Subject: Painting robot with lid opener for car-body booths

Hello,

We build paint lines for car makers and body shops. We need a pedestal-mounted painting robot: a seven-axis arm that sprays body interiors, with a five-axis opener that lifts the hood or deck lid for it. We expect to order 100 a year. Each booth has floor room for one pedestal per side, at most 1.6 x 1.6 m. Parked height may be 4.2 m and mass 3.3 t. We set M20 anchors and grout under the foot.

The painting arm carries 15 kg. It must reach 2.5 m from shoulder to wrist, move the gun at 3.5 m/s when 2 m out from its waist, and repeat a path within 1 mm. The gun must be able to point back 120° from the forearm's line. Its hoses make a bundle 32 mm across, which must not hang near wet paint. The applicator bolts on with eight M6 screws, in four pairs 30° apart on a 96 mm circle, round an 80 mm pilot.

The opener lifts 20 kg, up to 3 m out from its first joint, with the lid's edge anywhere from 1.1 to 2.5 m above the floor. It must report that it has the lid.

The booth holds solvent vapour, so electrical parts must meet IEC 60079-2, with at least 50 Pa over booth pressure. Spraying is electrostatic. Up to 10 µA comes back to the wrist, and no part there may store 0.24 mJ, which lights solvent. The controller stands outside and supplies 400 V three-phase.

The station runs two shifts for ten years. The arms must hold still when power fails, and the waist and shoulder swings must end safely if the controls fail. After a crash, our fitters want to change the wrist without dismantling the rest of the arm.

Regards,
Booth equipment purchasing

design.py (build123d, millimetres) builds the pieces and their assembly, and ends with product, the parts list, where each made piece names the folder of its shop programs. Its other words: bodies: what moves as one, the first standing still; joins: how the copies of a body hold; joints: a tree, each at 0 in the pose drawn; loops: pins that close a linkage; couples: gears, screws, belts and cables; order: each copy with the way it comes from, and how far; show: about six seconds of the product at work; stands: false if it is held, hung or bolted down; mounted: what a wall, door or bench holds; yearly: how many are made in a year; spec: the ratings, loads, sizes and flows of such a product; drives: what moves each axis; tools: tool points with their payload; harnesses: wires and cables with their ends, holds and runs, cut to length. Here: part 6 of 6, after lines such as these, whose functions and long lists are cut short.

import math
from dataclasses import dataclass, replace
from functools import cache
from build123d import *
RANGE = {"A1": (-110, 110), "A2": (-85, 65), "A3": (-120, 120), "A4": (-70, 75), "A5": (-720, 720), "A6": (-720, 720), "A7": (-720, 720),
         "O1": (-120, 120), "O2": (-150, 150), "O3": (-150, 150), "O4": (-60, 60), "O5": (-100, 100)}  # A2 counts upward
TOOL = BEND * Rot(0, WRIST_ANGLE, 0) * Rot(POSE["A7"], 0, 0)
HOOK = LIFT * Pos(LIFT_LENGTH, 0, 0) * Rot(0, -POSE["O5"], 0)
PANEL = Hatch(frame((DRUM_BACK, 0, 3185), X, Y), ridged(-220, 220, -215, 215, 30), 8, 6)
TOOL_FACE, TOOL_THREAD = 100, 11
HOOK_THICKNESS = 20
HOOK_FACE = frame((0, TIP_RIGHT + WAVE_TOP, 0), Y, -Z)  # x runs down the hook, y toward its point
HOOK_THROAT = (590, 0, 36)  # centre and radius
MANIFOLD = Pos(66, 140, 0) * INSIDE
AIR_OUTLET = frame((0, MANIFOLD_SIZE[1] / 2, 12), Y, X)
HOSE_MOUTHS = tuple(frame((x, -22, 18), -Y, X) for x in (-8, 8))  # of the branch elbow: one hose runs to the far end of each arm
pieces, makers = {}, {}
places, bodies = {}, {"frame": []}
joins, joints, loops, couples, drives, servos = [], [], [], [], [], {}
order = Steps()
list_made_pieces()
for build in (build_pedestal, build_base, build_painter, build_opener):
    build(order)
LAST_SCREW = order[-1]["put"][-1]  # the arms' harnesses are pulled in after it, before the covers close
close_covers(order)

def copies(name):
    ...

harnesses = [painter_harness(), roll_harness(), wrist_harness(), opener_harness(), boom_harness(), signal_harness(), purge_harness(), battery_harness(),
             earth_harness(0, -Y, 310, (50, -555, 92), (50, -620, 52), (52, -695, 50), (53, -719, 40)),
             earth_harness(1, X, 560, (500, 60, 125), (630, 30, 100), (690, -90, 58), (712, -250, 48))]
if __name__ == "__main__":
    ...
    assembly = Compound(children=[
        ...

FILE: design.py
        *copies("Button screw M4x8"),  # Button screw M4x8
        *copies("Skirt seal 242"),  # Skirt seal 242
        *copies("Cap screw M8x40"),  # Cap screw M8x40
        *copies("Vertical link"),  # Vertical link
        *copies("Hardened washer M10"),  # Hardened washer M10
        *copies("Cap screw M10x30"),  # Cap screw M10x30
        *copies("Lifting link"),  # Lifting link
        *copies("Lift housing"),  # Lift housing
        *copies("Cap screw M8x30"),  # Cap screw M8x30
        *copies("Lift drive plate"),  # Lift drive plate
        *copies("Centre gear lift"),  # Centre gear lift
        *copies("Skirt seal 300"),  # Skirt seal 300
        *copies("Wave unit case"),  # Wave unit case
        *copies("Wave unit output"),  # Wave unit output
        *copies("Wave unit input"),  # Wave unit input
        *copies("Guard tube"),  # Guard tube
        *copies("Hook pulley"),  # Hook pulley
        *copies("Cap screw M5x25"),  # Cap screw M5x25
        *copies("Hex spacer"),  # Hex spacer
        *copies("Motor bracket"),  # Motor bracket
        *copies("Cap screw M5x12"),  # Cap screw M5x12
        *copies("Pulley"),  # Pulley
        *copies("Hook belt"),  # Hook belt
        *copies("Hook pulley flange"),  # Hook pulley flange
        *copies("Snap ring 25"),  # Snap ring 25
        *copies("Pulley flange"),  # Pulley flange
        *copies("Hook"),  # Hook
        *copies("Hook tip"),  # Hook tip
        *copies("Cap screw M8x16"),  # Cap screw M8x16
        *copies("Sensor housing"),  # Sensor housing
        *copies("Lid sensor"),  # Lid sensor
        *copies("Sensor lock nut"),  # Sensor lock nut
        *copies("Cap screw M4x40"),  # Cap screw M4x40
        *copies("Drum side lid gasket"),  # Drum side lid gasket
        *copies("Drum side lid"),  # Drum side lid
        *copies("Drum front lid gasket"),  # Drum front lid gasket
        *copies("Drum front lid"),  # Drum front lid
        *copies("Box lid gasket"),  # Box lid gasket
        *copies("Box lid"),  # Box lid
        *copies("Turret side lid gasket"),  # Turret side lid gasket
        *copies("Turret side lid"),  # Turret side lid
        *copies("Motor cover gasket"),  # Motor cover gasket
        *copies("Motor cover"),  # Motor cover
        *copies("Inner arm lid gasket"),  # Inner arm lid gasket
        *copies("Inner arm lid"),  # Inner arm lid
        *copies("Knee lid gasket"),  # Knee lid gasket
        *copies("Knee lid"),  # Knee lid
        *copies("Elbow cap gasket"),  # Elbow cap gasket
        *copies("Elbow cap"),  # Elbow cap
        *copies("Link cover gasket"),  # Link cover gasket
        *copies("Link cover"),  # Link cover
        *copies("Root lid gasket"),  # Root lid gasket
        *copies("Root lid"),  # Root lid
        *copies("Outer arm lid gasket"),  # Outer arm lid gasket
        *copies("Outer arm lid"),  # Outer arm lid
        *copies("Waist cap gasket"),  # Waist cap gasket
        *copies("Waist cap"),  # Waist cap
        *copies("Fold cap gasket"),  # Fold cap gasket
        *copies("Fold cap"),  # Fold cap
        *copies("Pod gasket"),  # Pod gasket
        *copies("Pod"),  # Pod
        *copies("Swivel dome gasket"),  # Swivel dome gasket
        *copies("Swivel dome"),  # Swivel dome
        *copies("Vertical link lid gasket"),  # Vertical link lid gasket
        *copies("Vertical link lid"),  # Vertical link lid
        *copies("Rear cover gasket"),  # Rear cover gasket
        *copies("Rear cover"),  # Rear cover
        *copies("Tip cover gasket"),  # Tip cover gasket
        *copies("Tip cover"),  # Tip cover
    ])

product = {
    "name": "Paint station: seven-axis painting robot with five-axis lid opener on a pedestal",
    "yearly": 100,
    "pieces": pieces,
    "bodies": bodies,
    "joins": joins,
    "joints": joints,
    "loops": loops,
    "couples": couples,
    "drives": drives,
    "tools": [{"on": "Tool flange-1", "at": (TOOL * Pos(TOOL_FACE, 0, 0)).position, "payload_kg": 15},
              {"on": "Hook tip-1", "at": (HOOK * HOOK_FACE * Pos(HOOK_THROAT[0] + HOOK_THROAT[2], 0, HOOK_THICKNESS / 2)).position, "payload_kg": 20}],
    "harnesses": harnesses,
    "order": order,
    "show": [
        {"move": {**dict.fromkeys(RANGE, 0), "O1": -70, "O2": -70, "O3": 60, "O4": -50, "O5": 50, "A1": -60}, "seconds": 1.6},
        {"move": {"O4": 15, "O5": -15, "A1": -90, "A2": -15, "A4": -55, "A5": 112, "A6": -60}, "seconds": 1.5},
        {"move": {"A1": -120, "A2": -5, "A3": 50, "A5": 20, "A6": 30, "A7": 120}, "seconds": 1.2},
        {"move": {"A1": -70, "A2": -25, "A3": -45, "A4": -70, "A5": 200, "A6": -90, "A7": -120}, "seconds": 1.4},
        {"move": dict.fromkeys(RANGE, 0), "seconds": 1.6},
    ],
    "stands": False,
    "mounted": ["Floor plate-1"],
    "spec": {"grams": (700 + 280 + 1800) * 1000,
             "flows": [{"of": "air", "bar": 2, "in": (PANEL.place * MANIFOLD * Pos(0, 0, -17)).position,
                        "out": (PANEL.place * MANIFOLD * AIR_OUTLET * HOSE_MOUTHS[0] * Pos(0, 0, -2)).position}]},
}
